To: Motor development
From: Engineering manager, drives
Subject: Kick-off, 100 W servo motor

Our drive customers build small pick-and-place axes, feeders and indexing tables. They buy the drive from us and the motor elsewhere. We want our own AC servo motor for the smallest drive: 100,000 a year, built on our own lines. New tooling is fine where that volume pays for it. Aim for a works cost of 30 euros.

**Ratings.** 100 W at 3000 rpm, 5000 rpm top speed, 0.32 N m continuous and 0.96 N m peak. The drive gives three-phase 220 V, 0.9 A continuous and 2.7 A peak. Rotor inertia at most 4 × 10⁻⁶ kg m², as these axes reverse all day.

**Feedback.** 17 bits a turn. The drive must know the rotor's angle at power-up without moving the axis.

**Mounting, fixed by customers' machines and gearheads**
- 40 mm square flange, four M4 screws on a 46 mm circle, fitted from behind
- pilot 30 h7, 2.5 mm high
- shaft 8 h6, 25 mm long, key 3 × 3 × 16 mm, M3 thread in the end

**Room.** At most 80 mm behind the mounting face. Cable exits may rise 8 mm above one side of the frame. At most 500 g without leads.

**Shaft loads.** 78 N sideways at the middle of the key, 17 mm from the mounting face, and 39 N along the shaft either way.

**Surroundings.** Air up to 40 °C, coolant spray, and gear oil at the shaft: IP65. On a 250 × 250 × 6 mm aluminium plate at full rating the frame must stay under 90 °C. Withstand-voltage test to IEC 60034-1, with protective earth.

**Service.** Leads get damaged. A service engineer should be able to change either one without opening the motor or resetting the feedback. No axis in this range hangs, so nothing need be held with the power off.

The designer's answer:

**What 40 mm has to deliver**

The drive's current fixes the torque constant: 0.32 N m / 0.9 A = 0.36 N m/A, and the peak asks for the same. The M4 heads fix the space. Their centres lie 23 mm from the axis, so the body needs corner grooves. With the groove floor at 19.1 mm radius, a head has 7.8 mm of room. A 36 mm stator bore then leaves 1.1 mm of wall at the grooves and 2 mm at the flats. I go no larger.

The side load bends the shaft most at the front bearing. With bearing centres 5.8 and 53.3 mm behind the mounting face, the front one carries 78 × 70.3 / 47.5 = 115 N and the rear one 37 N.

**Torque without inertia or long coil ends**

An outer rotor would give torque easily, but a 2 mm steel ring at 17 mm mean radius and 32 mm long already has 1.5 × 10⁻⁵ kg m², almost four times the limit. The rotor goes inside: 19.4 mm diameter, 31.85 mm long. As a solid steel cylinder it would have 3.5 × 10⁻⁶ kg m². At peak torque the mean shear in the air gap is 0.96 / (2 × 9.4 × 10⁻⁶ m³) = 51 kPa, and 17 kPa at rated torque. That calls for strong magnets and a small gap: N45SH, 2.05 mm thick, with 0.3 mm between rotor and stator.

A distributed four-pole winding spans about 20 mm at the slots, so its ends would stand some 10 mm out of the stack. One coil on each tooth needs 2.5 mm. The difference at both ends is 15 mm, and the motor would pass 80 mm. I take 12 teeth and 10 poles. Cogging then repeats every 6 degrees, and two magnet rows set 3 degrees apart largely cancel it.

Separate tooth segments would take more copper, but each motor would have twelve stacks to handle. The cost aim decides for one stamped ring, needle wound, with a 0.9 mm lane between coils.

Ten poles at 5000 rpm turn the flux at 417 Hz. Eddy loss grows with thickness squared, so 0.5 mm sheet would double that of 0.35 mm. The stack is 91 sheets of M270-35A.

**Heat from thin wire**

Each tooth carries 75 turns of 0.236 mm wire, and four coils in series make 9.2 ohm a phase. At 100 °C the copper loses 3 × 0.9² × 9.2 × 1.31 = 29 W. Iron, seal and bearings bring the estimate to 35 W. The current density is 0.9 / 0.0437 = 21 A/mm², so the heat needs a solid path out. The housing is shrunk on the stack with 0.05 mm interference. At 80 °C the aluminium gives back about 0.02 mm of that. Epoxy fills the slots and buries the coil ends, which also helps insulation. PET liners and PBT end rings keep the wire off the steel.

**A rotor that leaves by the rear**

A separate front flange would add a sealed joint and screws where the M4 heads sit. Instead one casting carries flange, pilot, oil seal, front bearing and stator, and the rotor enters from behind. The front bearing must then pass the 20 mm stator bore. A 608 is 22 mm outside and can't; a 698, at 19 mm, can.

The rear 696 locates the rotor. Its outer ring lies between the bracket's floor and a snap ring. The front bearing floats on a wave washer that preloads the pair with 20 N.

The C45 shaft sees 78 × 22.8 / 50.3 = 35 MPa in bending at the front bearing. Its bow between the bearings is under 0.01 mm, against the 0.3 mm gap. Two sintered cores slip over it and are bonded, with a flat to carry the torque. A 0.15 mm glass-fibre wrap holds the magnets.

**Finding 131,072 steps**

A magnet on the shaft end with a field sensor is cheap, but it gives one signal period a turn, so an error of 1% of a period is 3.6 degrees. With 256 optical lines the same error is 0.014 degrees. A 22 mm glass disc carries those lines and a code track that gives the angle at power-up; each line is divided into 512 steps. Reading by reflection puts light and detector in one chip on one board, which serves the cost aim.

The disc runs 1.8 mm from the chip. It is centred on the turning shaft to 0.002 mm, which is 0.002 / 9.2 rad, or 0.75 arcmin, and a stored map corrects what is left. A PPS cup keeps dust off the disc and the board off the warm bracket.

**Two leads through a sealed skin**

An M12 panel connector is thicker than the 8 mm allowed, even lying down. Flying leads under moulded hoods rise 6.6 mm. Under each hood a nitrile gasket carries a grommet that grips the cable, and feet on the hood set its squeeze from 1.3 to 1.0 mm. O-rings seal both sides of the rear bracket.

The power cable has three phases and earth. The phases are soldered to a ring board that joins all 24 coil ends. Earth goes to a toothed M3 lug on the bracket. The signal cable ends in a small plug that passes a window in the encoder cover, so it changes from outside.

At its free end each lead has a plug moulded on: M12 with three poles and earth for power, M8 with five poles for the encoder. Screwed to their sockets, both are rated IP65. Slim plugs at 2.2 mm pitch would be cheaper and thinner, but they aren't sealed, and coolant in the power plug could give a shock at 220 V.

**Tooling for 100,000 a year**

Housing and rear bracket are die cast in A380, then turned where bearings and stator sit. Four diagonal slides form the housing's outside, so its long corner grooves need no draft toward the rear. In steel, the two castings' 80 g would become about 230 g and leave no margin under the 500 g limit. A progressive die cuts and interlocks the sheets. Cover, hoods, end rings and encoder cup are injection moulded with glass fibre. The shaft is turned, milled, hardened at the seal and ground. Bearings, oil seal, O-rings, magnets, plugs and screws are bought.

**Assembly and service**

1. Stack, liners, end rings, pins, coils and ring board make the stator; the housing is shrunk on.
2. The power lead, which comes with its plug, is soldered and its hood fitted, then the resin is cast round a straight mandrel.
3. The wave washer goes in, then the rotor, with both bearings and the bracket on it, from the rear. Four M1.6 screws hold it; the earth lug and the oil seal follow.
4. Encoder cup, hub, disc and board are fitted, and the angle map is stored.
5. The cover goes on with four M2 screws that run through the bracket into the housing. The signal lead with its plugs, the label and the key finish it.

The bearings are not glued in, so the rotor comes out again with the bracket.

**Check against the brief**

- *Rated torque and power:* 0.37 × 0.9 = 0.33 N m; to be tested warm.
- *Peak torque:* about 0.97 N m estimated with warm magnets, end effects left out. There is no margin; to be tested. The end effects must be worked out first, and if they take over 1%, stack and rotor must be longer.
- *5000 rpm:* generated voltage is about 112 V between lines, of 220 V; to be tested under load.
- *Inertia:* met against 4 × 10⁻⁶ kg m²: under 3.9 × 10⁻⁶ even with the rotor counted as solid steel.
- *Feedback:* 256 × 512 = 2¹⁷ steps, absolute within a turn; met. Whole turns are not kept with the power off.
- *Mounting faces:* met in size: 40 mm flange, 46 mm circle, pilot 30 × 2.5 mm, shaft 8 × 25 mm, key 3 × 3 × 16 mm, M3 thread. The h7 and h6 fits are to be measured. The power lead is tied into one corner groove, and must be freed before a key reaches that M4 screw; the tie must move, or be fitted after mounting.
- *Room:* met by the motor itself, 72.1 mm with the label, and 6.6 mm of rise. The power lead's loop behind it reaches about 80 mm, with no slack, and must be drawn in before release.
- *Mass:* about 355 g estimated; to be weighed.
- *Side load:* met for the shaft: 35 MPa, tripled for the notch at the bearing's shoulder, is 105 MPa, and C45 bears about 250 MPa in bending fatigue. Bearing life is to be tested.
- *Axial load:* carried both ways. A push adds to the preload, 39 + 20 = 59 N, and the 696 takes about 120 N, a quarter of its static rating. But a pull over 20 N shifts the shaft 0.1 mm; the encoder chip allows 0.4 mm.
- *Frame temperature:* 40 + 35 × 1.1 = 79 °C estimated; to be tested. There is no winding sensor, so the drive's overload trip must protect the coils.
- *IP65:* body to be tested, and so is the nitrile shaft seal against gear oil. The plugs are bought to IP65, which holds only while they are screwed to their sockets.
- *Withstand voltage and earth:* earth is provided; the test is to be done.
- *Lead change:* met for the signal lead: its 6 mm wide plug passes the 7.2 mm window, and the angle map stays on the encoder board. Missed for the power lead, whose joints lie in resin. Before release its four cores, earth included, must meet the motor's in a plug and socket under the power hood; whether a pair for 220 V and 2.7 A fits within the 8 mm of rise has to be worked out. This change isn't in the model yet: it still has the power joints cast in resin.
- *Cost:* not costed; the parts and work must be priced against the 30 euros before tooling is ordered. The one-piece stator ring, the single-chip encoder and the castings serve it; the sealed plugs cost more than open ones.

Other weak spots: the extension leads need M12 S-coded and M8 B-coded sockets. Only 0.7 mm of metal stands beside the bracket screws' heads; trial castings must show that it holds. The hoods have no locating pins, and their moulds have shut-offs of only 1.5 degrees, which will wear and so need exchangeable inserts.

design.py (build123d, millimetres) builds the pieces and their assembly, and ends with product, the parts list, where each made piece names the folder of its shop programs. Its other words: bodies: what moves as one, the first standing still; joins: how the copies of a body hold; joints: a tree, each at 0 in the pose drawn; cables: drawn only; order: each copy with the way it comes from, and how far; show: about six seconds of the product at work; in_place: wound, tied or threaded where it sits; yearly: how many are made in a year; spec: the ratings, loads, sizes and flows of such a product; drives: what moves each axis; tools: tool points with their payload. Part 1 of 2:

FILE: design.py
"""AC servo motor: 100 W, 220 V, 3000 rpm, 40 mm flange, keyed shaft, oil seal, 17-bit optical encoder."""

from functools import cache
from math import ceil, cos, radians, sin, sqrt, tan

from build123d import *


# Motor coordinates: z runs rearward from the mounting face, y points to the hoods.

# ---- Standard faces: 40 mm servo flange, pilot 30 h7, four M4 on a 46 circle, shaft 8 h6 x 25, key DIN 6885 3 x 3 x 16
FRAME = 40
BOLT_CIRCLE, BOLT_HOLE = 46, 4.5
PILOT_D, PILOT_H = 30, 2.5
RELIEF_DEPTH, RELIEF_FLAT, RELIEF_L = 0.25, 0.35, 0.8  # at the pilot's root, so that the flange seats on a sharp-edged bore
SHAFT_D, SHAFT_OUT = 8, 25
KEY_W, KEY_L, KEYWAY_DEPTH = 3, 16, 1.8  # the keyway is open at the tip
KEYWAY_W = KEY_W - 0.02  # N9, so that the key sits tight
TIP_THREAD, TIP_THREAD_L = 3, 8
PITCH = {1.6: 0.35, 2: 0.4, 2.5: 0.45, 3: 0.5}  # ISO coarse threads
LEAD_IN = 0.3

# ---- Outside of the body
HOUSING_L, BRACKET_T, COVER_L = 51.5, 3.5, 17
FLANGE_T, EAR_R = 4, 3
EAR_TIPS_D = 53.8  # turned together with the pilot; the bores are cut in a grip on them, and so run true to it
GROOVE_WALL, GROOVE_FLOOR_R, GROOVE_R, LOBE_R = 12.3, 19.1, 1.5, 1.2  # 7.8 of room for an M4 head and its spring washer
LOBE_OUT, LOBE_SIDE = 17.7, 10  # each corner has two lobes, and each lobe a screw
COVER_AT = HOUSING_L + BRACKET_T
BODY_L = COVER_AT + COVER_L

# ---- Bearings and seals: bore, outside, width
# The rear bearing locates the rotor both ways: its outer ring lies between the bracket's floor and a snap ring, its inner ring between
# the shaft's shoulder and the disc's hub. The front bearing floats on the wave washer. End play is 0.1, and only under a pull over 20 N.
FRONT_BEARING, FRONT_RACE_D = (8, 19, 6), 11.5  # 698-2RS C3
REAR_BEARING, REAR_RACE_D = (6, 15, 5), 8.9  # 696-2RS C3
BALL_SHARE, BALL_PLAY, RING_CHAMFER = 0.58, 0.02, 0.2
OIL_SEAL, LIP_SQUEEZE, CASE_SQUEEZE = (8, 16, 4), 0.25, 0.1
WAVE_AT, WAVE_ID, WAVE_OD, WAVE_T, WAVE_ROOM, WAVE_PRELOAD = 2, 15.8, 18.6, 0.2, 0.8, 0.5
FRONT_BEARING_AT, REAR_BEARING_AT = WAVE_AT + WAVE_ROOM, 50.8
FRONT_SEAT_D, REAR_SEAT_D = FRONT_BEARING[1] + 0.01, REAR_BEARING[1] + 0.01
JOURNAL_FIT = 0.008  # m5
FRONT_JOURNAL_D, REAR_JOURNAL_D = FRONT_BEARING[0] + JOURNAL_FIT, REAR_BEARING[0] + JOURNAL_FIT
SNAP_T, SNAP_W, SNAP_GAP, SNAP_GROOVE_D, SNAP_GROOVE_W = 1, 1.3, 4, 15.6, 1.1  # snap ring for a 15 bore
O_RING_CORD, O_GROOVE_DEPTH, O_GROOVE_W, O_GROOVE_FROM = 1, 0.775, 1.4, 0.5  # depth from the bore: squeezed 22%

# ---- Inside of the housing
BORE_D, COIL_ROOM_D, SHOULDER_HOLE_D, BORE_LEAD_IN = 36, 35.1, 15, 0.6
COIL_ROOM_AT, STACK_AT = 7.8, 11
FACE_GROOVE_R, FACE_GROOVE_DEPTH = (10.5, 13.3), 3
POCKET_R, POCKET_DEPTH, RIBS, RIB_T = (11.8, 16), 4.3, 6, 1.6
CAST_DRAFT, CAST_R = 5, 0.8
LEAD_SLOT_W, LEAD_SLOT_L, LEAD_SLOT_AT = 6, 3, 47.6
BRACKET_SCREW, BRACKET_SCREW_L, LOBE_THREAD_L = 1.6, 6, 5.3

# ---- Rear bracket, from its joint with the housing: a hub and two spigots on a web
COVER_BORE_D, SPIGOT_L = 35, 2.8
SPIGOT_D, COVER_SPIGOT_D = BORE_D - 0.04, COVER_BORE_D - 0.2  # for a turned and for a moulded bore
BRACKET_SEAT_AT = REAR_BEARING_AT - HOUSING_L
BRACKET_FLOOR_AT = BRACKET_SEAT_AT + REAR_BEARING[2]
BRACKET_BACK = BRACKET_T + SPIGOT_L
WEB_FROM, WEB_TO, WEB_R, WEB_FILLET, BAR_W = 1, 3, (9.2, 15.3), 0.5, 4.2
REGISTER_D, BOSS_L = 12.6, 2  # the hub stands out, to back the snap ring's groove
BOSS_AT = -SPIGOT_L - BOSS_L
BRACKET_CLEAR_D, HEAD_SINK_D, HEAD_SINK_L = 1.8, 3.2, 1.8
EARTH_R, EARTH_ANGLE, EARTH_HEADING, EARTH_BAR_W = sum(WEB_R) / 2, 150, 42, 5.6
EARTH_WINDOW, EARTH_WINDOW_R = (7, 3), 12.5  # the earth core passes it with its lug on
EARTH_SCREW, EARTH_SCREW_L = 3, 6
LUG_D, LUG_HOLE, LUG_T, LUG_REACH, LUG_BARREL_D, LUG_BARREL_L = 5.5, 3.2, 0.5, 4, 1.8, 3.5

# ---- Stator: 12 slots, 75 turns of 0.236 wire on each tooth, in star; 9.2 ohm a phase, 0.37 N m/A with the magnets at 100 C
SLOTS = 12
LAMINATIONS, LAMINATION_T = 91, 0.35  # the die stacks to height, within half a sheet, by taking a sheet more or less
STACK_L = LAMINATIONS * LAMINATION_T
STATOR_D, STATOR_BORE = BORE_D + 0.05, 20  # shrink fit; the potting also keys it to the housing's ribs
TOOTH_W, TOOTH_FROM, TOOTH_TO, SLOT_OPENING = 2.6, 10.5, 15.7, 1.3
LOCK_D, LOCK_GRIP, LOCK_H, LOCK_R, LOCK_POCKET = 1, 0.01, 0.18, 16.2, (1.2, 0.3)  # half-shears that lock each sheet to the next
INDEX_NOTCH_D = 1  # the winder and the shrinking fixture clock the stack by it
LINER_T, LINER_LIP = 0.15, 1.1  # the lips cover the tooth's tips, and the coil to its full width
SLOT_R = 2 * LINER_T
HALF_PITCH = 180 / SLOTS
TOOTH_ANGLES = [(2 * k + 1) * HALF_PITCH for k in range(SLOTS)]  # a slot lies under the lead slot
CORE_W = TOOTH_W + 2 * LINER_T
COIL_FROM, COIL_TO, COIL_END, COIL_R, WIRE_D = 10.7, 15.5, 1.7, 1, 0.28  # the wire, over grade 2 enamel, fills 60% of a coil's side
NEEDLE_LANE = 0.9  # between neighbouring coils, for a winding needle 0.7 thick
INSULATOR_D, INSULATOR_BORE, INSULATOR_T, CHEEK_H = 34.7, 20.1, 0.8, 3
CHEEK_TO = INSULATOR_BORE / 2 + INSULATOR_T
LINER_L = STACK_L + 2 * INSULATOR_T  # it laps both insulators
RIM_H = INSULATOR_T + COIL_END
PIN_W, PIN_L, PIN_HOLE, PIN_DEPTH, PIN_R, PIN_ANGLE = 0.5, 3.5, 0.73, 1.7, 16.45, 4
PIN_ANGLES = [tooth + side * PIN_ANGLE for tooth in TOOTH_ANGLES for side in (-1, 1)]
WRAP_D, WRAP_H = 1.1, 0.5
RING_BOARD_D, RING_BOARD_BORE, BOARD_T, RING_BOARD_HOLE = 34.8, 21.8, 1, 0.8
RING_BOARD_AT = STACK_AT + STACK_L + CHEEK_H
FILL_HOLE_D, FILL_HOLE_R, FILL_HOLE_ANGLES = 2.2, 14.6, (0, 180, 240, 300)  # for the resin, each over a lane
PHASE_PAD_R, PHASE_PAD_ANGLES = 12.6, (65, 88, 117)  # U, V, W
RESIN_TO = HOUSING_L - SPIGOT_L - 0.3  # 1.2 over the pins' tips
EARTH_RISE_R = 13.2  # where the earth core stands up out of the resin

# ---- Rotor: 10 poles in two rows
POLES, ROWS, SKEW = 10, 2, 3
ROTOR_D, BAND_T, CORE_FLAT, CORE_BORE, CORE_L = 19.4, 0.15, 7.5, 9, STACK_L / ROWS
DRIVE_FLAT, GLUE_LINE = 4, 0.02  # the cores slip on and are bonded; a flat drives and clocks them
CORE_MOUTH = (9.8, 9.3, 0.25)  # the lead-in that the punches form: diameters and depth
MAGNET_W, MAGNET_L = 4.8, 15.8
CORE_AT, COLLAR_D, CORE_SEAT_D, NECK_D = STACK_AT, 10.5, CORE_BORE - 2 * GLUE_LINE, 7.7
CORE_SEAT_TO = CORE_AT + ROWS * CORE_L + 0.6
HUB_AT = REAR_BEARING_AT + REAR_BEARING[2]
HUB_BORE, HUB_SEAT_D, SHAFT_END = 6, 5.99, 60.2
HUB_SCREW, HUB_SCREW_L, HUB_THREAD_L = 2.5, 6, 5.2

# ---- Encoder
# It reads by reflection, so it needs no lens or grating, and bears 0.4 of misplacement.
# A code track gives the line's number at power-up, and each of the 256 lines is divided into 512 steps: 17 bits.
HUB_D, HUB_L, HUB_FLANGE_D, HUB_FLANGE_AT, HUB_FLANGE_T = 8, 6.2, 13, 3.7, 1.2
HUB_BORE_L, HUB_HOLE = 4.7, 2.7
DISC_D, DISC_BORE, DISC_T, TRACK_R = 22, HUB_D + 0.4, 0.7, 9.2  # the bore leaves room to centre the tracks
DISC_AT = HUB_AT + HUB_FLANGE_AT + HUB_FLANGE_T
BASE_AT = HOUSING_L + BRACKET_BACK
BASE_D, BASE_WALL, BASE_FLOOR, BASE_H, BASE_HOLE = 32.2, 1.2, 0.9, 6.3, 10.2  # the disc runs 1.8 from the sensor
BASE_PILOT_D, BASE_PILOT_L, BASE_BOSS_D = REGISTER_D - 0.15, 1.3, 4.2
ENCODER_SCREW, ENCODER_SCREW_L, ENCODER_SCREW_R, M2_CLEAR = 2, 12, 13.7, 2.4
ENCODER_SCREW_ANGLES = (0, 180)
PEG_D, PEG_HOLE, PEG_L, PEG_R = 1.2, 1.4, 0.9, 14.4
BOARD_PEG_ANGLES, BASE_PEG_ANGLE, BASE_PEG_DEPTH = (45, 215), 270, 1.4
PEG_POST_D = 2.2
ENCODER_BOARD_D, ENCODER_BOARD_BORE = 32.4, 7
ENCODER_BOARD_AT = BASE_AT + BASE_H
SENSOR_W, SENSOR_T = 5, 0.9
SOCKET_SIZE, SOCKET_MOUTH = (7, 4.25, 2.95), 14  # SH pattern, five poles at 1 mm; it looks at the cover's window
BOARD_PLUG_SIZE, BOARD_PLUG_IN, BOARD_PLUG_PITCH, BOARD_PLUG_KEY, BOARD_PLUG_BORE = (6, 5, 1.9), 3, 1, 0.5, 0.7

# ---- Encoder cover
COVER_DRAFT, COVER_EDGE_R = 0.6, 0.7
COVER_ROOM_D, COVER_ROOM_DRAFT, COVER_BORE_L, COVER_END_T, COVER_INNER_R = 34.2, 1, SPIGOT_L + 0.3, 2.4, 1
RECESS_R, RECESS_L, RECESS_DRAFT = 2.3, 3, 2
COVER_SCREW, COVER_SCREW_L, COVER_CLEAR_D = 2, 22, 2.2  # through the bracket, into the housing
LOBE_CORE_D, LOBE_CORE_L = 2, COVER_L - COVER_END_T  # it cores out the lobe behind each tie slot
INSERT_D, INSERT_L, INSERT_HOLE_L = 2.6, 2.5, 2.7
TIE_SLOT_L, TIE_SLOT_FROM, TIE_SLOT_FLOOR, TIE_POST = 2.8, 8.8, 16.1, 1.7
LABEL_SIZE, LABEL_R = (26, 16, 0.1), 1

# ---- Cable hoods, from the middle of their foot, x toward the flange
HOOD_H, HOOD_WALL, HOOD_DRAFT, HOOD_CORNER_R, HOOD_EDGE_R = 6.6, 1, 1.5, 0.7, 0.4
POWER_SEAT, ENCODER_SEAT, NOTCH_R, NOTCH_WALL, NOTCH_REACH = 4, 4.1, 1.75, 0.8, 4
HOOD_SCREW, HOOD_SCREW_L, HOOD_CLEAR_D, COLUMN_R, FOOT_R = 1.6, 6, 1.8, 1.9, 1
GASKET_T, GASKET_SQUEEZE, GASKET_INSET = 1, 0.3, 0.15
BUSH_L, BUSH_WALL = 2, 1  # it fills the lead slot round the four cores, and holds back the resin
CABLE_H, GROMMET_WALL, GROMMET_R, GROMMET_HEAD = 3.2, 0.85, 1.4, 0.7
POWER_CABLE_D, CORE_D = 3.2, 1  # four cores of AWG 24 in thin-walled ETFE, 300 V
ENCODER_CABLE_D, SIGNAL_D, CABLE_SQUEEZE = 2.6, 0.5, 0.3  # two pairs of AWG 32, shielded
POWER_HOOD_AT, POWER_HOOD_L, POWER_HOOD_W, POWER_HOOD_BEVEL = 44.8, 12.8, 12, (1.1, 2.1)
POWER_SCREWS = [(-0.9, 3.8), (-0.9, -3.8)]
POWER_GROMMET_L = 3.8
ENCODER_HOOD_AT, ENCODER_HOOD_L, ENCODER_HOOD_W, ENCODER_HOOD_CUT = 66.6, 9.8, 12.4, 3.9
ENCODER_HOOD_SCREWS = [(2.7, -4.3), (-2.7, 4.3)]
ENCODER_GROMMET_L, PLUG_WINDOW = 2.4, (2.8, 7.2)  # the board's plug passes this window in gasket and cover

# ---- Plugs, from the middle of their rear face, x toward the tip
# Moulded on the cables, and IP65 when screwed to their sockets: M12 S-coded for power, M8 B-coded for the encoder
POWER_POLES, ENCODER_POLES = 4, 5  # three phases and earth; T+, T-, 5 V, 0 V and shield
PLUG_CABLE_IN, PLUG_TAIL_L, PLUG_TAIL_WALL, PLUG_THREAD_L, PLUG_MOUTH_L, PLUG_PIN_L = 10, 14, 1.2, 7, 8, 6.5
POWER_PLUG = dict(cable_d=POWER_CABLE_D, long=46, grip_d=14.5, thread_d=12, mouth_d=8.6, poles=POWER_POLES, pin_r=2.5, pin_d=1.3)
ENCODER_PLUG = dict(cable_d=ENCODER_CABLE_D, long=36, grip_d=10, thread_d=8, mouth_d=5.8, poles=ENCODER_POLES, pin_r=1.8, pin_d=0.8)
TIE_W, TIE_T, TIE_HEAD, TIE_AT, TIED_CABLE = 1, 0.35, 1.5, 56.6, (14, 18.1)

ON_FLOOR = (Align.CENTER, Align.CENTER, Align.MIN)
HANGING = (Align.CENTER, Align.CENTER, Align.MAX)


def polar(r, angle):
    return r * cos(radians(angle)), r * sin(radians(angle))


def four_times(x, y):
    return [(x, y), (-y, x), (-x, -y), (y, -x)]


BOLTS = four_times(*polar(BOLT_CIRCLE / 2, 45))
COVER_SCREWS = four_times(LOBE_OUT, LOBE_SIDE)
BRACKET_SCREWS = four_times(LOBE_SIDE, LOBE_OUT)
ENCODER_SCREWS = [polar(ENCODER_SCREW_R, a) for a in ENCODER_SCREW_ANGLES]
BOARD_PEGS = [polar(PEG_R, a) for a in BOARD_PEG_ANGLES]
BASE_PEG = polar(PEG_R, BASE_PEG_ANGLE)
EARTH_POINT = polar(EARTH_R, EARTH_ANGLE)
LOCKS = [polar(LOCK_R, a) for a in TOOTH_ANGLES[::2]]
INDEX_NOTCH = polar(STATOR_D / 2, TOOTH_ANGLES[1])
FILL_HOLES = [polar(FILL_HOLE_R, a) for a in FILL_HOLE_ANGLES]
CORE_LANES = [lane * CORE_D for lane in (1.5, 0.5, -1.5, -0.5)]  # U, V, W and earth, side by side in the bush
TOP = Plane(origin=(0, FRAME / 2, 0), x_dir=(0, 0, -1), z_dir=(0, 1, 0))  # the face that the hoods stand on


def blind_hole(d, depth):
    """A drilled hole with its point, hanging from z = 0."""
    with BuildPart() as hole:
        with BuildSketch(Plane.XZ):
            Polygon((0, 0), (0, -depth - d / 2 / tan(radians(59))), (d / 2, -depth), (d / 2, 0), align=None)
        revolve(axis=Axis.Z)
    return hole.part


def drilled_depth(d, thread_l):
    return ceil(10 * thread_l + 15 * PITCH[d] + 0.1) / 10


def tapped_hole(d, thread_l):
    """A blind thread and the tap drill under it, hanging from z = 0."""
    core = blind_hole(d - PITCH[d], drilled_depth(d, thread_l))
    with BuildPart() as hole:
        add(core)
        Cylinder(d / 2, thread_l, align=HANGING)
    return hole.part


@cache
def body_section():
    """The square section with a groove in each corner for the mounting screw and its key."""
    with BuildSketch() as section:
        Rectangle(FRAME, 2 * GROOVE_WALL)
        Rectangle(2 * GROOVE_WALL, FRAME)
        Circle(GROOVE_FLOOR_R)
        fillet(section.vertices().filter_by(lambda v: Vector(v).length > FRAME / 2), LOBE_R)
        fillet(section.vertices().filter_by(lambda v: abs(Vector(v).length - GROOVE_FLOOR_R) < 0.01), GROOVE_R)
    return section.sketch


# ================================================================ Housing and bracket


def face_groove(stock=0):
    """The cored ring in the pilot's face, and in the stock that is turned off it."""
    inner, outer = FACE_GROOVE_R
    lean, floor = FACE_GROOVE_DEPTH * tan(radians(CAST_DRAFT)), FACE_GROOVE_DEPTH - PILOT_H
    with BuildPart() as groove:
        with BuildSketch(Plane.XZ) as cut:
            mouth, flare = -PILOT_H - stock, stock * tan(radians(CAST_DRAFT))
            Polygon((inner - flare, mouth), (outer + flare, mouth), (outer - lean, floor), (inner + lean, floor), align=None)
            fillet(cut.vertices().group_by(Axis.Y)[-1], CAST_R)
        revolve(axis=Axis.Z)
    return groove.part


def front_pockets(stock=0):
    """The pockets between the ribs round the front bearing."""
    with BuildPart() as pockets:
        with BuildSketch(Plane.XY.offset(COIL_ROOM_AT)) as plan:
            Circle(POCKET_R[1])
            Circle(POCKET_R[0], mode=Mode.SUBTRACT)
            with PolarLocations(sum(POCKET_R) / 2, RIBS):
                Rectangle(POCKET_R[0], RIB_T, mode=Mode.SUBTRACT)
            fillet(plan.vertices(), 1.5 * CAST_R)
        extrude(amount=-POCKET_DEPTH, taper=CAST_DRAFT)
        fillet(pockets.edges().group_by(Axis.Z)[0], 0.75 * CAST_R)
        if stock:
            extrude(plan.sketch, amount=stock, taper=-CAST_DRAFT)
    return pockets.part


@cache
def housing_skin():
    section = body_section()
    with BuildPart() as skin:
        extrude(section, amount=HOUSING_L)
        with BuildSketch():
            RectangleRounded(FRAME, FRAME, EAR_R)
            Circle(EAR_TIPS_D / 2, mode=Mode.INTERSECT)
        extrude(amount=FLANGE_T)
    return skin.part


HOUSING_BORES = [  # radius and depth, from the pilot's face to the rear end
    (OIL_SEAL[1] / 2 + LEAD_IN, -PILOT_H), (OIL_SEAL[1] / 2, LEAD_IN - PILOT_H), (OIL_SEAL[1] / 2, OIL_SEAL[2] - PILOT_H),
    (SHOULDER_HOLE_D / 2, OIL_SEAL[2] - PILOT_H), (SHOULDER_HOLE_D / 2, WAVE_AT),
    (FRONT_SEAT_D / 2, WAVE_AT), (FRONT_SEAT_D / 2, COIL_ROOM_AT - LEAD_IN), (FRONT_SEAT_D / 2 + LEAD_IN, COIL_ROOM_AT),
    (COIL_ROOM_D / 2, COIL_ROOM_AT), (COIL_ROOM_D / 2, STACK_AT),
    (BORE_D / 2, STACK_AT), (BORE_D / 2, HOUSING_L - BORE_LEAD_IN), (BORE_D / 2 + BORE_LEAD_IN / 2, HOUSING_L),
]
PILOT_OUTLINE = [  # radius and depth, from the pilot's face to its root
    (PILOT_D / 2 - LEAD_IN, -PILOT_H), (PILOT_D / 2, LEAD_IN - PILOT_H), (PILOT_D / 2, -RELIEF_L),
    (PILOT_D / 2 - RELIEF_DEPTH, -RELIEF_FLAT), (PILOT_D / 2 - RELIEF_DEPTH, 0),
]


def make_housing():
    skin, groove, pockets = housing_skin(), face_groove(), front_pockets()
    threads = [(places, tapped_hole(d, LOBE_THREAD_L)) for places, d in ((BRACKET_SCREWS, BRACKET_SCREW), (COVER_SCREWS, COVER_SCREW))]
    with BuildPart() as housing:
        add(skin)
        with BuildSketch(Plane.XZ):
            Polygon((0, -PILOT_H), *PILOT_OUTLINE, (0, 0), align=None)
        revolve(axis=Axis.Z)
        # Seats of the oil seal, the front bearing and the stator
        with BuildSketch(Plane.XZ):
            Polygon((0, -PILOT_H), *HOUSING_BORES, (0, HOUSING_L), align=None)
        revolve(axis=Axis.Z, mode=Mode.SUBTRACT)
        add([groove, pockets], mode=Mode.SUBTRACT)
        with Locations(*BOLTS):
            Cylinder(BOLT_HOLE / 2, FLANGE_T, align=ON_FLOOR, mode=Mode.SUBTRACT)
        # Threads for the bracket and the cover
        for places, thread in threads:
            with Locations((0, 0, HOUSING_L)), Locations(*places):
                add(thread, mode=Mode.SUBTRACT)
        # Lead slot and threads under the power hood; the potting closes both threads from inside
        with BuildSketch(TOP):
            with Locations((-LEAD_SLOT_AT, 0)):
                SlotOverall(LEAD_SLOT_W, LEAD_SLOT_L, rotation=90)
            with Locations(*[(x - POWER_HOOD_AT, y) for x, y in POWER_SCREWS]):
                Circle(HOOD_SCREW / 2)
        extrude(amount=-FRAME / 4, mode=Mode.SUBTRACT)
    return housing.part


BRACKET_BORES = [  # radius and depth, from the bearing's side to the encoder's
    (REAR_SEAT_D / 2 + LEAD_IN, BOSS_AT), (REAR_SEAT_D / 2, BOSS_AT + LEAD_IN), (REAR_SEAT_D / 2, BRACKET_FLOOR_AT),
    (REGISTER_D / 2, BRACKET_FLOOR_AT), (REGISTER_D / 2, BRACKET_BACK - LEAD_IN), (REGISTER_D / 2 + LEAD_IN, BRACKET_BACK),
]
O_GROOVES = [(BORE_D, -O_GROOVE_FROM - O_GROOVE_W / 2), (COVER_BORE_D, BRACKET_T + O_GROOVE_FROM + O_GROOVE_W / 2)]  # the bore that each seals, and its middle
EARTH_PAD = Location((*EARTH_POINT, WEB_TO)) * Rot(0, 0, EARTH_HEADING)


def bracket_recess(floor, reach, bars, bar_w):
    """A cored ring on one side of the web, but for the bars that take the threads."""
    with BuildPart() as recess:
        with BuildSketch(Plane.XY.offset(floor)) as plan:
            Circle(WEB_R[1])
            Circle(WEB_R[0], mode=Mode.SUBTRACT)
            with Locations(*[Rot(0, 0, angle) * Pos(EARTH_R, 0) for angle in bars]):
                Rectangle(WEB_R[0], bar_w, mode=Mode.SUBTRACT)
            fillet(plan.vertices(), 1.5 * CAST_R)
        extrude(amount=reach, taper=-CAST_DRAFT)
        fillet(recess.edges().group_by(Axis.Z)[0 if reach > 0 else -1], WEB_FILLET)
    return recess.part


def front_recess(stock=0):
    return bracket_recess(WEB_FROM, -SPIGOT_L - stock - WEB_FROM, [EARTH_ANGLE], EARTH_BAR_W)


def rear_recess(stock=0):
    return bracket_recess(WEB_TO, BRACKET_BACK + stock - WEB_TO, [*ENCODER_SCREW_ANGLES, BASE_PEG_ANGLE], BAR_W)


def bracket_boss(stock=0):
    """The hub on the bearing's side; it runs on with the draft of the recess round it."""
    with BuildPart() as boss:
        with BuildSketch(Plane.XY.offset(WEB_FROM)):
            Circle(WEB_R[0])
        extrude(amount=BOSS_AT - stock - WEB_FROM, taper=CAST_DRAFT)
    return boss.part


def earth_window():
    with BuildPart() as window:
        with BuildSketch(Plane.XY.offset(WEB_FROM)):
            with Locations((0, EARTH_WINDOW_R)):
                SlotOverall(*EARTH_WINDOW)
        extrude(amount=WEB_TO - WEB_FROM, taper=-CAST_DRAFT)
    return window.part


def make_rear_bracket():
    section, boss, peg_hole = body_section(), bracket_boss(), blind_hole(PEG_HOLE, BASE_PEG_DEPTH)
    hollows = [front_recess(), rear_recess(), earth_window()]
    with BuildPart() as bracket:
        # A spigot with an O-ring on each side, for the housing and for the cover
        Cylinder(SPIGOT_D / 2, SPIGOT_L, align=HANGING)
        Cylinder(COVER_SPIGOT_D / 2, BRACKET_BACK, align=ON_FLOOR)
        rims = bracket.edges().filter_by(GeomType.CIRCLE).group_by(Axis.Z)
        chamfer(rims[0] + rims[-1], LEAD_IN)
        with BuildSketch(Plane.XZ):
            with Locations(*[(bore / 2 - O_GROOVE_DEPTH, z) for bore, z in O_GROOVES]):
                Rectangle(O_RING_CORD, O_GROOVE_W, align=(Align.MIN, Align.CENTER))
        revolve(axis=Axis.Z, mode=Mode.SUBTRACT)
        extrude(section, amount=BRACKET_T)
        add(boss)
        add(hollows, mode=Mode.SUBTRACT)
        # Bearing seat, the snap ring's groove and the encoder's register
        with BuildSketch(Plane.XZ):
            Polygon((0, BOSS_AT), *BRACKET_BORES, (0, BRACKET_BACK), align=None)
            with Locations((0, BRACKET_SEAT_AT)):
                Rectangle(SNAP_GROOVE_D / 2, SNAP_GROOVE_W, align=(Align.MIN, Align.MAX))
        revolve(axis=Axis.Z, mode=Mode.SUBTRACT)
        with Locations((0, 0, BRACKET_T)):
            with Locations(*BRACKET_SCREWS):
                CounterBoreHole(BRACKET_CLEAR_D / 2, HEAD_SINK_D / 2, HEAD_SINK_L, BRACKET_T)
            with Locations(*COVER_SCREWS):
                Hole(COVER_CLEAR_D / 2)
        # Threads for the encoder and the earth lug, and the hole for the encoder's peg
        with Locations(*ENCODER_SCREWS):
            Hole(ENCODER_SCREW / 2)
        with Locations(EARTH_POINT):
            Hole(EARTH_SCREW / 2)
        with Locations((*BASE_PEG, BRACKET_BACK)):
            add(peg_hole, mode=Mode.SUBTRACT)
    return bracket.part


# ================================================================ Stator


def slot_corners(inset, lip):
    """The wall of the slot that lies along +x, moved in by inset, from one tooth's tip to the next one's."""
    side = TOOTH_W / 2 + inset
    on_tooth = [(TOOTH_FROM + inset, TOOTH_W / 2 + lip), (TOOTH_FROM + inset, side), (TOOTH_TO - inset, side)]
    half = [tuple(Vector(p).rotate(Axis.Z, -HALF_PITCH))[:2] for p in on_tooth]
    return [*half, ((TOOTH_TO - inset) / cos(radians(HALF_PITCH)), 0), *[(x, -y) for x, y in reversed(half)]]


SLOT_LIP = (TOOTH_FROM * sin(radians(HALF_PITCH)) - SLOT_OPENING / 2) / cos(radians(HALF_PITCH)) - TOOTH_W / 2


def corners_at(sketch, points):
    return [sketch.vertices().sort_by_distance((*p, 0))[0] for p in points]


@cache
def make_lamination():
    wall, mouth = slot_corners(0, SLOT_LIP), STATOR_BORE / 2 - 1
    with BuildSketch() as slot:
        Polygon((mouth, -SLOT_OPENING / 2), *wall, (mouth, SLOT_OPENING / 2), align=None)
        fillet(corners_at(slot, wall[1:-1]), SLOT_R)
    with BuildPart() as lamination:
        with BuildSketch():
            Circle(STATOR_D / 2)
            Circle(STATOR_BORE / 2, mode=Mode.SUBTRACT)
            with PolarLocations(0, SLOTS):
                add(slot.sketch, mode=Mode.SUBTRACT)
            with Locations(INDEX_NOTCH):
                Circle(INDEX_NOTCH_D / 2, mode=Mode.SUBTRACT)
        extrude(amount=LAMINATION_T)
        with Locations(*LOCKS):
            Cylinder(LOCK_D / 2, LAMINATION_T + LOCK_H, align=ON_FLOOR)
            Cylinder((LOCK_D - LOCK_GRIP) / 2, LOCK_H, align=ON_FLOOR, mode=Mode.SUBTRACT)
    return lamination.part


@cache
def make_slot_liner():
    outer, inner = slot_corners(0, LINER_LIP), slot_corners(LINER_T, LINER_LIP)
    with BuildPart() as liner:
        with BuildSketch() as film:
            Polygon(*outer, *reversed(inner), align=None)
            fillet(corners_at(film, outer[1:-1]), SLOT_R)
            fillet(corners_at(film, inner[1:-1]), SLOT_R - LINER_T)
        extrude(amount=LINER_L)
    return liner.part


@cache
def make_insulator():
    """An end ring of the stator: a bed under each coil's end, a cheek inside it and a rim outside it."""
    with BuildPart() as insulator:
        with BuildSketch():
            Circle(INSULATOR_D / 2)
            RegularPolygon(TOOTH_TO, SLOTS, major_radius=False, mode=Mode.SUBTRACT)
        extrude(amount=RIM_H)
        with BuildSketch():
            with PolarLocations((COIL_FROM + TOOTH_TO) / 2, SLOTS, HALF_PITCH):
                Rectangle(TOOTH_TO - COIL_FROM, TOOTH_W)
        extrude(amount=INSULATOR_T)
        with BuildSketch():
            with PolarLocations(CHEEK_TO, SLOTS, HALF_PITCH):
                Rectangle(COIL_END, TOOTH_W, align=(Align.MAX, Align.CENTER))
            Circle(INSULATOR_BORE / 2, mode=Mode.SUBTRACT)
        extrude(amount=CHEEK_H)
        with Locations(*[(*polar(PIN_R, a), RIM_H) for a in PIN_ANGLES]):
            Cylinder(PIN_HOLE / 2, PIN_DEPTH, align=HANGING, mode=Mode.SUBTRACT)
        with Locations(*LOCKS):
            Cylinder(LOCK_POCKET[0] / 2, LOCK_POCKET[1], align=ON_FLOOR, mode=Mode.SUBTRACT)
    return insulator.part


@cache
def coil_bulk():
    """The outside of the winding on the tooth along +x; it fills its side of both slots, up to the needle's lane."""
    with BuildPart() as bulk:
        for x in (COIL_FROM, COIL_TO):
            with BuildSketch(Plane.YZ.offset(x)):
                with Locations((0, STACK_L / 2)):
                    RectangleRounded((2 * x * sin(radians(HALF_PITCH)) - NEEDLE_LANE) / cos(radians(HALF_PITCH)), STACK_L + 2 * RIM_H, COIL_R)
        loft(ruled=True)
    return bulk.part


COIL_PINS = [(*polar(PIN_R, side * PIN_ANGLE), STACK_L + RIM_H) for side in (-1, 1)]


@cache
def coil_ends():
    """Start and finish of the wire, each led to a pin and wrapped round it."""
    with BuildPart() as ends:
        with Locations(*COIL_PINS):
            Cylinder(WRAP_D / 2, WRAP_H, align=ON_FLOOR)
            with Locations((0, 0, -WIRE_D / 10)):
                Box(2 * COIL_R, WIRE_D, WIRE_D, align=(Align.MAX, Align.CENTER, Align.MIN))
    return ends.part


@cache
def make_coil():
    bulk, ends = coil_bulk(), coil_ends()
    with BuildPart() as coil:
        add([bulk, ends])
        with Locations((COIL_FROM, 0, STACK_L / 2)):
            Box(STATOR_D, CORE_W, LINER_L, mode=Mode.SUBTRACT)
            Box(2 * (CHEEK_TO - COIL_FROM), TOOTH_W, STACK_L + 2 * CHEEK_H, mode=Mode.SUBTRACT)
        with Locations(*COIL_PINS):
            Box(PIN_W, PIN_W, 2 * WRAP_H, mode=Mode.SUBTRACT)
    return coil.part


PIN_PLACES = [Pos(*polar(PIN_R, a), STACK_AT + STACK_L + RIM_H - PIN_DEPTH) * Rot(0, 0, TOOTH_ANGLES[k // 2]) for k, a in enumerate(PIN_ANGLES)]


def make_coil_pin():
    with BuildPart() as pin:
        Box(PIN_W, PIN_W, PIN_L, align=ON_FLOOR)
    return pin.part


def make_connection_board():
    with BuildPart() as board:
        with BuildSketch():
            Circle(RING_BOARD_D / 2)
            Circle(RING_BOARD_BORE / 2, mode=Mode.SUBTRACT)
            with Locations(*[polar(PIN_R, a) for a in PIN_ANGLES]):
                Circle(RING_BOARD_HOLE / 2, mode=Mode.SUBTRACT)
            with Locations(*FILL_HOLES):
                Circle(FILL_HOLE_D / 2, mode=Mode.SUBTRACT)
        extrude(amount=BOARD_T)
    return board.part


ON_PADS = RING_BOARD_AT + BOARD_T + CORE_D / 2
PHASE_WAYS = [  # each lead from its pad to the bush; it passes between two coils' pins
    [polar(PHASE_PAD_R, angle), (x, PIN_R - 0.5), (x, BORE_D / 2)] for angle, x in zip(PHASE_PAD_ANGLES, CORE_LANES)
]


def lead_room():
    """What the four cores take up in the resin"""
    with BuildPart() as room:
        with BuildSketch(Plane.XY.offset(RING_BOARD_AT + BOARD_T)):
            for pad, bend, _ in PHASE_WAYS:
                SlotCenterPoint((Vector(pad) + Vector(bend)) / 2, pad, 1.3 * CORE_D)
            with Locations((0, PIN_R - 1)):
                Rectangle(4.2 * CORE_D, FRAME / 8, align=(Align.CENTER, Align.MIN))
        extrude(amount=LEAD_SLOT_AT - ON_PADS + CORE_D)
        with Locations((CORE_LANES[3], PIN_R, LEAD_SLOT_AT)):
            Box(1.1 * CORE_D, PIN_R - EARTH_RISE_R, SPIGOT_L, align=(Align.CENTER, Align.MAX, Align.MIN))
    return room.part


def make_potting():
    """Resin, cast under vacuum with the flange down. It fills the front pockets and the slots, and buries the coils, pins, board and lead joints.

    The mandrel is straight, at the stator's bore, and draws out to the rear; its nose plugs the bearing seat with an O-ring.
    """
    bulk, ends, insulator, pockets = coil_bulk(), coil_ends(), make_insulator(), front_pockets()
    board, pin, leads = make_connection_board(), make_coil_pin(), lead_room()
    mandrel, floor, level = STATOR_BORE / 2, COIL_ROOM_AT - STACK_AT, RESIN_TO - STACK_AT
    tip, lip, inner_lip = slot_corners(0, SLOT_LIP)[0], slot_corners(0, LINER_LIP)[0], slot_corners(LINER_T, LINER_LIP)[0]
    lane = 0.01 - NEEDLE_LANE / 2
    side = [(mandrel - 1, tip[1]), tip, lip, inner_lip, (inner_lip[0] + LINER_T, lane), (TOOTH_TO + SLOT_R, lane)]
    with BuildPart() as potting:
        with BuildSketch(Plane.XZ):
            Polygon((mandrel, floor), (COIL_ROOM_D / 2, floor), (COIL_ROOM_D / 2, 0), (mandrel, 0), align=None)
            Polygon((mandrel, STACK_L), (BORE_D / 2, STACK_L), (BORE_D / 2, level), (mandrel, level), align=None)
        revolve(axis=Axis.Z)
        with Locations((0, 0, -STACK_AT)):
            add(pockets)
        slots = Plane.XY.offset(-INSULATOR_T)
        with BuildSketch(slots):
            with PolarLocations(0, SLOTS):
                Polygon(*slot_corners(0, LINER_LIP), align=None)
        extrude(amount=LINER_L, mode=Mode.SUBTRACT)
        with BuildSketch(slots):
            with PolarLocations(0, SLOTS):
                Polygon(*side, *[(x, -y) for x, y in reversed(side)], align=None)
            Circle(mandrel, mode=Mode.SUBTRACT)
        extrude(amount=LINER_L)
        for winding in (bulk, ends):
            with PolarLocations(0, SLOTS, HALF_PITCH):
                add(winding, mode=Mode.SUBTRACT)
        with Locations(Rot(180, 0, 0), Pos(0, 0, STACK_L)):
            add(insulator, mode=Mode.SUBTRACT)
        with Locations((0, 0, -STACK_AT)):
            with Locations((0, 0, RING_BOARD_AT)):
                add(board, mode=Mode.SUBTRACT)
            with Locations(*PIN_PLACES):
                add(pin, mode=Mode.SUBTRACT)
            add(leads, mode=Mode.SUBTRACT)
    return potting.part.solids().sort_by(SortBy.VOLUME)[-1]


# ================================================================ Rotor

SHAFT_STEPS = [  # diameter, and where it ends
    (SHAFT_D, FRONT_BEARING_AT - LEAD_IN), (FRONT_JOURNAL_D, FRONT_BEARING_AT + FRONT_BEARING[2]), (COLLAR_D, CORE_AT), (CORE_SEAT_D, CORE_SEAT_TO),
    (NECK_D, REAR_BEARING_AT), (REAR_JOURNAL_D, HUB_AT), (HUB_SEAT_D, SHAFT_END),
]
SHAFT_CONES = {CORE_SEAT_D: 0.6}  # lead-in of the cores' seat
SHAFT_FLAT = DRIVE_FLAT - GLUE_LINE


def key_plan(width):
    """The key and its keyway, from the shaft's tip: square there, round at the other end."""
    with BuildSketch() as plan:
        SlotOverall(2 * KEY_L, width, rotation=90)
        split(bisect_by=Plane.XZ)
    return plan.sketch


KEYWAY = Plane(origin=(0, SHAFT_D / 2 - KEYWAY_DEPTH, -SHAFT_OUT), x_dir=(1, 0, 0), z_dir=(0, 1, 0))


def make_shaft():
    tip_thread, hub_thread, keyway = tapped_hole(TIP_THREAD, TIP_THREAD_L), tapped_hole(HUB_SCREW, HUB_THREAD_L), key_plan(KEYWAY_W)
    outline, start = [], -SHAFT_OUT
    for d, end in SHAFT_STEPS:
        outline += [(d / 2, start), (d / 2, end - SHAFT_CONES.get(d, 0))]
        start = end
    with BuildPart() as shaft:
        with BuildSketch(Plane.XZ) as half:
            Polygon((0, -SHAFT_OUT), *outline, (0, SHAFT_END), align=None)
            ends = [(SHAFT_D / 2, -SHAFT_OUT), (HUB_SEAT_D / 2, SHAFT_END)]
            chamfer(corners_at(half, ends), LEAD_IN)
        revolve(axis=Axis.Z)
        with Locations(Location((0, 0, -SHAFT_OUT), (180, 0, 0))):
            add(tip_thread, mode=Mode.SUBTRACT)
        with Locations((0, 0, SHAFT_END)):
            add(hub_thread, mode=Mode.SUBTRACT)
        extrude(KEYWAY * keyway, amount=KEY_W, mode=Mode.SUBTRACT)
        # The flat that drives the cores
        with Locations((0, SHAFT_FLAT, CORE_AT)):
            Box(COLLAR_D, COLLAR_D, CORE_SEAT_TO - CORE_AT, align=(Align.CENTER, Align.MIN, Align.MIN), mode=Mode.SUBTRACT)
    return shaft.part


def make_key():
    plan = key_plan(KEY_W)
    with BuildPart() as key:
        extrude(plan, amount=KEY_W)
        chamfer(key.edges().group_by(Axis.Z)[-1], 0.2)
    return key.part


def core_outline():
    """Ten faces, set half the skew off the bore's flat: the second core goes on reversed, and so gives the whole skew."""
    with BuildSketch() as outline:
        RegularPolygon(CORE_FLAT, POLES, major_radius=False, rotation=180 / POLES - SKEW / 2)
    return outline.sketch


def core_bore():
    with BuildSketch() as bore:
        Circle(CORE_BORE / 2)
        with Locations((0, DRIVE_FLAT)):
            Rectangle(CORE_BORE, CORE_BORE, align=(Align.CENTER, Align.MIN), mode=Mode.SUBTRACT)
    return bore.sketch


def make_rotor_core():
    outline, bore, (mouth, root, depth) = core_outline(), core_bore(), CORE_MOUTH
    with BuildPart() as core:
        with BuildSketch():
            add(outline)
            add(bore, mode=Mode.SUBTRACT)
        extrude(amount=CORE_L)
        with Locations(Pos(), Pos(0, 0, CORE_L) * Rot(180, 0, 0)):
            Cone(mouth / 2, root / 2, depth, align=ON_FLOOR, mode=Mode.SUBTRACT)
    return core.part


MAGNET_ANGLES = [(row - 0.5) * SKEW + k * 360 / POLES for row in range(ROWS) for k in range(POLES)]


def make_magnet():
    """Flat on the core and crowned to the rotor's radius."""
    with BuildPart() as magnet:
        with BuildSketch():
            with Locations((CORE_FLAT, 0)):
                Rectangle(ROTOR_D, MAGNET_W, align=(Align.MIN, Align.CENTER))
            Circle(ROTOR_D / 2 - BAND_T, mode=Mode.INTERSECT)
        extrude(amount=MAGNET_L / 2, both=True)
    return magnet.part


def make_ring(bore, outside, width):
    with BuildPart() as ring:
        with BuildSketch():
            Circle(outside / 2)
            Circle(bore / 2, mode=Mode.SUBTRACT)
        extrude(amount=width)
    return ring.part


def make_inner_ring(bearing, race_d):
    bore, outside, width = bearing
    with BuildPart() as ring:
        with BuildSketch(Plane.XZ) as section:
            with Locations((bore / 2, 0)):
                Rectangle((race_d - bore) / 2, width, align=(Align.MIN, Align.MIN))
            chamfer(section.vertices().group_by(Axis.X)[0], RING_CHAMFER)
            with Locations(((bore + outside) / 4, width / 2)):
                Circle(BALL_SHARE * (outside - bore) / 4 + BALL_PLAY, mode=Mode.SUBTRACT)
        revolve(axis=Axis.Z)
    return ring.part


def make_outer_ring(bearing, race_d):
    """A ball bearing's outer ring with its row of balls, and its seals set back from the faces."""
    bore, outside, width = bearing
    land, seal = outside / 2 - (outside - race_d) / 6, race_d / 2 + 2 * BALL_PLAY
    with BuildPart() as ring:
        with BuildSketch(Plane.XZ) as section:
            side = [(seal, LEAD_IN), (land, LEAD_IN), (land, 0), (outside / 2, 0)]
            Polygon(*side, *[(r, width - z) for r, z in reversed(side)], align=None)
            chamfer(section.vertices().group_by(Axis.X)[-1], RING_CHAMFER)
            with Locations(((bore + outside) / 4, width / 2)):
                Circle(BALL_SHARE * (outside - bore) / 4)
        revolve(axis=Axis.Z)
    return ring.part


def make_oil_seal():
    """A rubber-covered case, open toward the oil of the driven machine."""
    bore, outside, width = OIL_SEAL
    lip, rim, wall = bore / 2 - LIP_SQUEEZE, outside / 2 + CASE_SQUEEZE, 0.9
    with BuildPart() as seal:
        with BuildSketch(Plane.XZ):
            lip_outline = [(lip + 0.6, width), (lip + 0.6, 2), (lip, 1), (lip + 0.6, 0.4), (lip + 1.5, 0.4), (lip + 1.5, width - wall)]
            Polygon((rim, 0), (rim, width), *lip_outline, (rim - wall, width - wall), (rim - wall, 0), align=None)
        revolve(axis=Axis.Z)
    return seal.part


def make_wave_washer():
    """Three waves, drawn at its free height."""
    rise = (WAVE_ROOM + WAVE_PRELOAD - WAVE_T) / 2
    with BuildPart() as wave:
        for angle in range(0, 121, 10):
            with BuildSketch(Plane.XZ.rotated((0, 0, angle))):
                with Locations(((WAVE_ID + WAVE_OD) / 4, rise * sin(radians(3 * angle)))):
                    Rectangle((WAVE_OD - WAVE_ID) / 2, WAVE_T)
        loft()
    with BuildPart() as washer:
        with PolarLocations(0, 3):
            add(wave.part)
    return washer.part


def make_snap_ring():
    with BuildPart() as ring:
        with BuildSketch():
            Circle(SNAP_GROOVE_D / 2)
            Circle(SNAP_GROOVE_D / 2 - SNAP_W, mode=Mode.SUBTRACT)
            Rectangle(SNAP_GROOVE_D, SNAP_GAP, align=(Align.MIN, Align.CENTER), mode=Mode.SUBTRACT)
        extrude(amount=SNAP_T)
    return ring.part


def make_o_ring(outside):
    with BuildPart() as ring:
        Torus((outside - O_RING_CORD) / 2, O_RING_CORD / 2)
    return ring.part


# ================================================================ Encoder


def make_disc_hub():
    """A cap on the shaft's end; the centre screw draws it against the rear bearing's inner ring."""
    with BuildPart() as hub:
        Cylinder(HUB_D / 2, HUB_L, align=ON_FLOOR)
        chamfer(hub.edges().group_by(Axis.Z)[-1], LEAD_IN)
        Cylinder(HUB_BORE / 2, HUB_BORE_L, align=ON_FLOOR, mode=Mode.SUBTRACT)
        Hole(HUB_HOLE / 2)
        with BuildSketch(Plane.XY.offset(HUB_FLANGE_AT)):
            Circle(HUB_FLANGE_D / 2)
            Circle(HUB_D / 2, mode=Mode.SUBTRACT)
        extrude(amount=HUB_FLANGE_T)
    return hub.part


def make_encoder_base():
    """A cup that keeps dust from the disc, and holds the board off the warm bracket."""
    inner = BASE_D / 2 - BASE_WALL
    with BuildPart() as base:
        with BuildSketch():
            Circle(BASE_D / 2)
        extrude(amount=BASE_H, taper=1)
        with BuildSketch(Plane.XY.offset(BASE_FLOOR)):
            Circle(inner - 0.1)
        extrude(amount=BASE_H, taper=-1, mode=Mode.SUBTRACT)
        for places, d in ((ENCODER_SCREWS, BASE_BOSS_D), (BOARD_PEGS, PEG_POST_D)):
            with Locations(*places):
                Cone(d / 2 + 0.1, d / 2, BASE_H, align=ON_FLOOR)
        with Locations(*[(*p, BASE_H) for p in BOARD_PEGS]):
            Cylinder(PEG_D / 2, PEG_L, align=ON_FLOOR)
        # Pilot and peg that place it on the bracket
        Cylinder(BASE_PILOT_D / 2, BASE_PILOT_L, align=HANGING)
        with Locations(BASE_PEG):
            Cylinder(PEG_D / 2, PEG_L, align=HANGING)
        Hole(BASE_HOLE / 2)
        with Locations(*ENCODER_SCREWS):
            Hole(M2_CLEAR / 2)
    return base.part


def make_encoder_board():
    with BuildPart() as board:
        with BuildSketch():
            Circle(ENCODER_BOARD_D / 2)
            Circle(ENCODER_BOARD_BORE / 2, mode=Mode.SUBTRACT)
            for places, d in ((ENCODER_SCREWS, M2_CLEAR), (BOARD_PEGS, PEG_HOLE)):
                with Locations(*places):
                    Circle(d / 2, mode=Mode.SUBTRACT)
        extrude(amount=BOARD_T)
    return board.part


def make_sensor():
    with BuildPart() as sensor:
        Box(SENSOR_W, SENSOR_W, SENSOR_T, align=HANGING)
    return sensor.part

def board_plug_body():
    """From the socket's mouth, which looks along +y; the rib on top keys it."""
    wide, long, high = BOARD_PLUG_SIZE
    with BuildPart() as body:
        with Locations((0, -BOARD_PLUG_IN, SOCKET_SIZE[2] / 2)):
            Box(wide, long, high, align=(Align.CENTER, Align.MIN, Align.CENTER))
            with Locations((wide / 4, 0, high / 2)):
                Box(BOARD_PLUG_KEY, long, BOARD_PLUG_KEY, align=(Align.CENTER, Align.MIN, Align.CENTER))
    return body.part


def make_socket():
    room = board_plug_body()
    with BuildPart() as socket:
        Box(*SOCKET_SIZE, align=(Align.CENTER, Align.MAX, Align.MIN))
        add(room, mode=Mode.SUBTRACT)
    return socket.part


def make_board_plug():
    body = board_plug_body()
    with BuildPart() as plug:
        add(body)
        with BuildSketch(Plane.XZ.offset(BOARD_PLUG_IN - BOARD_PLUG_SIZE[1])):
            with Locations((0, SOCKET_SIZE[2] / 2)), GridLocations(BOARD_PLUG_PITCH, 0, ENCODER_POLES, 1):
                Circle(BOARD_PLUG_BORE / 2)
        extrude(amount=1, mode=Mode.SUBTRACT)
    return plug.part


# ================================================================ Cover and hoods

COVER_TOP = Plane(Pos(0, FRAME / 2, 0) * Rot(COVER_DRAFT, 0, 0) * Pos(0, -FRAME / 2, ENCODER_HOOD_AT - COVER_AT) * Location(TOP))  # under the encoder hood


@cache
def cover_skin():
    section = body_section()
    with BuildPart() as skin:
        extrude(section, amount=COVER_L, taper=COVER_DRAFT)
        fillet(skin.edges().group_by(Axis.Z)[-1], COVER_EDGE_R)
        with BuildSketch(Plane.XY.offset(COVER_L - RECESS_L)):
            with PolarLocations(0, 4), Locations((LOBE_OUT - RECESS_R, LOBE_SIDE - RECESS_R)):
                RectangleRounded(3 * RECESS_R, 3 * RECESS_R, RECESS_R, align=(Align.MIN, Align.MIN))
        extrude(amount=RECESS_L, taper=-RECESS_DRAFT, mode=Mode.SUBTRACT)
    return skin.part


def cover_room():
    """The room for the encoder"""
    with BuildPart() as room:
        with BuildSketch(Plane.XY.offset(COVER_BORE_L)):
            Circle(COVER_ROOM_D / 2)
        extrude(amount=COVER_L - COVER_END_T - COVER_BORE_L, taper=COVER_ROOM_DRAFT)
        fillet(room.edges().group_by(Axis.Z)[-1], COVER_INNER_R)
    return room.part


def tie_slots():
    """At each corner a slot leads a cable tie behind a post."""
    with BuildPart() as slots:
        with BuildSketch(Plane.XY.offset(TIE_SLOT_L)):
            with PolarLocations(0, 4):
                with Locations((TIE_SLOT_FROM, TIE_SLOT_FLOOR)):
                    RectangleRounded(6, 6, GROOVE_R, align=(Align.MIN, Align.MIN))
                with Locations((GROOVE_WALL - TIE_POST, FRAME / 2 - TIE_POST)):
                    RectangleRounded(6, 6, TIE_POST / 3, align=(Align.MIN, Align.MIN), mode=Mode.SUBTRACT)
        extrude(amount=-TIE_SLOT_L, taper=-RECESS_DRAFT)
    return slots.part


COVER_BORES = [((COVER_BORE_D + BORE_LEAD_IN) / 2, 0), (COVER_BORE_D / 2, BORE_LEAD_IN), (COVER_BORE_D / 2, COVER_BORE_L)]  # radius and depth


def cover_ports(beyond=0):
    """Under the encoder hood: the window for the board's plug, and two blind holes for the inserts"""
    with BuildPart() as ports:
        with BuildSketch(COVER_TOP.offset(-FRAME / 10)):
            SlotOverall(*reversed(PLUG_WINDOW), rotation=90)
        extrude(amount=FRAME / 10 + beyond, taper=-COVER_ROOM_DRAFT - COVER_DRAFT)
        with BuildSketch(COVER_TOP.offset(beyond)):
            with Locations(*ENCODER_HOOD_SCREWS):
                Circle(INSERT_D / 2)
        extrude(amount=-INSERT_HOLE_L - beyond)
    return ports.part


def make_encoder_cover():
    skin, room, slots, ports = cover_skin(), cover_room(), tie_slots(), cover_ports(beyond=1)
    with BuildPart() as cover:
        add(skin)
        with BuildSketch(Plane.XZ):
            Polygon((0, 0), *COVER_BORES, (0, COVER_BORE_L), align=None)
        revolve(axis=Axis.Z, mode=Mode.SUBTRACT)
        add([room, slots, ports], mode=Mode.SUBTRACT)
        with BuildSketch(Plane.XY.offset(COVER_L - RECESS_L)):
            with Locations(*COVER_SCREWS):
                Circle(COVER_CLEAR_D / 2)
        extrude(amount=RECESS_L - COVER_L, taper=-COVER_DRAFT, mode=Mode.SUBTRACT)
        with BuildSketch():
            with Locations(*BRACKET_SCREWS):
                Circle(LOBE_CORE_D / 2)
        extrude(amount=LOBE_CORE_L, taper=COVER_ROOM_DRAFT, mode=Mode.SUBTRACT)
    return cover.part


def make_label():
    with BuildPart() as label:
        with BuildSketch():
            RectangleRounded(*LABEL_SIZE[:2], LABEL_R)
        extrude(amount=LABEL_SIZE[2])
    return label.part


def exit_plane(x, y, heading):
    """The face of a hood that its cable leaves by, looking outward."""
    return Plane(origin=(x, y, 0), x_dir=(*polar(1, heading + 90), 0), z_dir=(*polar(1, heading), 0))


POWER_HOOD = dict(
    plan=[(sx * POWER_HOOD_L / 2, sy * POWER_HOOD_W / 2) for sx, sy in ((1, -1), (1, 1), (-1, 1), (-1, -1))],
    bevel=POWER_HOOD_BEVEL, screws=POWER_SCREWS, seat=POWER_SEAT, open_corners=False,
    exit=exit_plane(POWER_HOOD_L / 2, 0, 0), cable_d=POWER_CABLE_D, grommet_l=POWER_GROMMET_L,
    window=((POWER_HOOD_AT - LEAD_SLOT_AT, 0), LEAD_SLOT_L, LEAD_SLOT_W), bush=True,
)
ENCODER_HOOD = dict(
    plan=[(ENCODER_HOOD_L / 2, -ENCODER_HOOD_W / 2), (ENCODER_HOOD_L / 2, ENCODER_HOOD_W / 2 - ENCODER_HOOD_CUT),
          (ENCODER_HOOD_L / 2 - ENCODER_HOOD_CUT, ENCODER_HOOD_W / 2), (-ENCODER_HOOD_L / 2, ENCODER_HOOD_W / 2), (-ENCODER_HOOD_L / 2, -ENCODER_HOOD_W / 2)],
    bevel=None, screws=ENCODER_HOOD_SCREWS, seat=ENCODER_SEAT, open_corners=True,
    exit=exit_plane((ENCODER_HOOD_L - ENCODER_HOOD_CUT) / 2, (ENCODER_HOOD_W - ENCODER_HOOD_CUT) / 2, 45), cable_d=ENCODER_CABLE_D, grommet_l=ENCODER_GROMMET_L,
    window=((0, 0), *PLUG_WINDOW), bush=False,
)


def hood_plan(hood, inset):
    with BuildSketch() as plan:
        Polygon(*hood["plan"], align=None)
        if inset:
            offset(amount=-inset, kind=Kind.INTERSECTION)
        fillet(plan.vertices(), HOOD_CORNER_R)
    return plan.sketch


def hood_notches(hood, r):
    """Round each screw, and from there out through the side or the corner."""
    with BuildSketch() as notches:
        for x, y in hood["screws"]:
            out_x, out_y = NOTCH_REACH * x / abs(x) * hood["open_corners"], NOTCH_REACH * y / abs(y)
            with Locations((x + out_x / 2, y + out_y / 2)):
                RectangleRounded(2 * r + abs(out_x), 2 * r + abs(out_y), r - 0.05)
    return notches.sketch


def hood_block(hood, inset):
    """The outside of a hood or, with its wall as inset, the room in it."""
    wall = NOTCH_WALL if inset else 0
    plan, notches = hood_plan(hood, inset), hood_notches(hood, NOTCH_R + wall)
    with BuildPart() as block:
        extrude(Pos(0, 0, GASKET_T) * plan, amount=HOOD_H - GASKET_T - inset, taper=HOOD_DRAFT)
        if hood["bevel"]:
            across, down = hood["bevel"]
            side, top = POWER_HOOD_W / 2 - inset, HOOD_H - inset
            with BuildSketch(Plane.YZ):
                Polygon((side, top - down), (side, top), (side - across, top), align=None)
                mirror(about=Plane.YZ)
            extrude(amount=POWER_HOOD_L, both=True, mode=Mode.SUBTRACT)
        elif not inset:
            fillet(block.edges().group_by(Axis.Z)[-1], HOOD_EDGE_R)
        extrude(Pos(0, 0, hood["seat"] - wall) * notches, amount=HOOD_H, mode=Mode.SUBTRACT)
    return block.part


def grommet_section(hood, squeeze=0, wider=0):
    half, top = hood["cable_d"] / 2 + GROMMET_WALL + squeeze / 2 + wider, HOOD_H - HOOD_WALL + squeeze
    lean = top * tan(radians(HOOD_DRAFT))
    with BuildSketch() as section:
        Polygon((-half - lean, 0), (half + lean, 0), (half, top), (-half, top), align=None)
        fillet(section.vertices().group_by(Axis.Y)[-1], GROMMET_R)
    return section.sketch


def hood_hollow(hood):
    """The room in a hood, less a column under each screw"""
    room, columns = hood_block(hood, HOOD_WALL), hood_notches(hood, COLUMN_R)
    with BuildPart() as hollow:
        add(room)
        extrude(columns, amount=hood["seat"], mode=Mode.SUBTRACT)
    return hollow.part


def make_hood(hood):
    skin, hollow, gate = hood_block(hood, 0), hood_hollow(hood), grommet_section(hood)
    plan, feet = hood_plan(hood, 0), hood_notches(hood, FOOT_R - 0.1)
    with BuildPart() as shell:
        add(skin)
        add(hollow, mode=Mode.SUBTRACT)
        extrude(hood["exit"] * gate, amount=-hood["grommet_l"], mode=Mode.SUBTRACT)
        # Beside each screw a foot stands on the motor, and sets the gasket's squeeze
        with BuildSketch():
            add(feet)
            add(plan, mode=Mode.INTERSECT)
            with Locations(*hood["screws"]):
                Rectangle(2 * FOOT_R, 2 * FOOT_R, mode=Mode.SUBTRACT)
        extrude(amount=GASKET_T)
        with Locations(*hood["screws"]):
            Cylinder(HOOD_CLEAR_D / 2, HOOD_H, align=ON_FLOOR, mode=Mode.SUBTRACT)
    return shell.part


def grommet_bore(hood, beyond=0):
    with BuildPart() as bore:
        with BuildSketch(hood["exit"].offset(beyond)):
            with Locations((0, CABLE_H)):
                Circle((hood["cable_d"] - CABLE_SQUEEZE) / 2)
        extrude(amount=-hood["grommet_l"] - beyond)
    return bore.part


def lead_way(hood, inset):
    """The motor's slot for the leads."""
    at, long, wide = hood["window"]
    with BuildSketch() as way:
        with Locations(at):
            SlotOverall(wide - 2 * inset, long - 2 * inset, rotation=90)
    return way.sketch


def make_hood_seal(hood):
    """A gasket that passes inside the screws, a grommet that grips the cable and, for the power leads, a bush"""
    plan, notches, hollow, bore = hood_plan(hood, GASKET_INSET), hood_notches(hood, FOOT_R), hood_hollow(hood), grommet_bore(hood)
    section, wide_section = grommet_section(hood, GASKET_SQUEEZE), grommet_section(hood, wider=GROMMET_HEAD)
    bush, window = lead_way(hood, 0), lead_way(hood, BUSH_WALL if hood["bush"] else 0)
    with BuildPart() as head:  # it bears behind the hood's wall, and takes the pull of the cable, which is bonded into the grommet
        extrude(hood["exit"] * wide_section, amount=-hood["grommet_l"])
        add(hollow, mode=Mode.INTERSECT)
    with BuildPart() as seal:
        extrude(plan, amount=GASKET_T + GASKET_SQUEEZE)
        extrude(notches, amount=HOOD_H, mode=Mode.SUBTRACT)
        extrude(hood["exit"].offset(-GASKET_INSET) * section, amount=GASKET_INSET - hood["grommet_l"])
        add(head.part)
        add(bore, mode=Mode.SUBTRACT)
        if hood["bush"]:
            extrude(bush, amount=-BUSH_L)
        extrude(window, amount=HOOD_H, both=True, mode=Mode.SUBTRACT)
    return seal.part


def make_power_hood():
    return make_hood(POWER_HOOD)


def make_encoder_hood():
    return make_hood(ENCODER_HOOD)


def make_power_seal():
    return make_hood_seal(POWER_HOOD)


def make_encoder_seal():
    return make_hood_seal(ENCODER_HOOD)
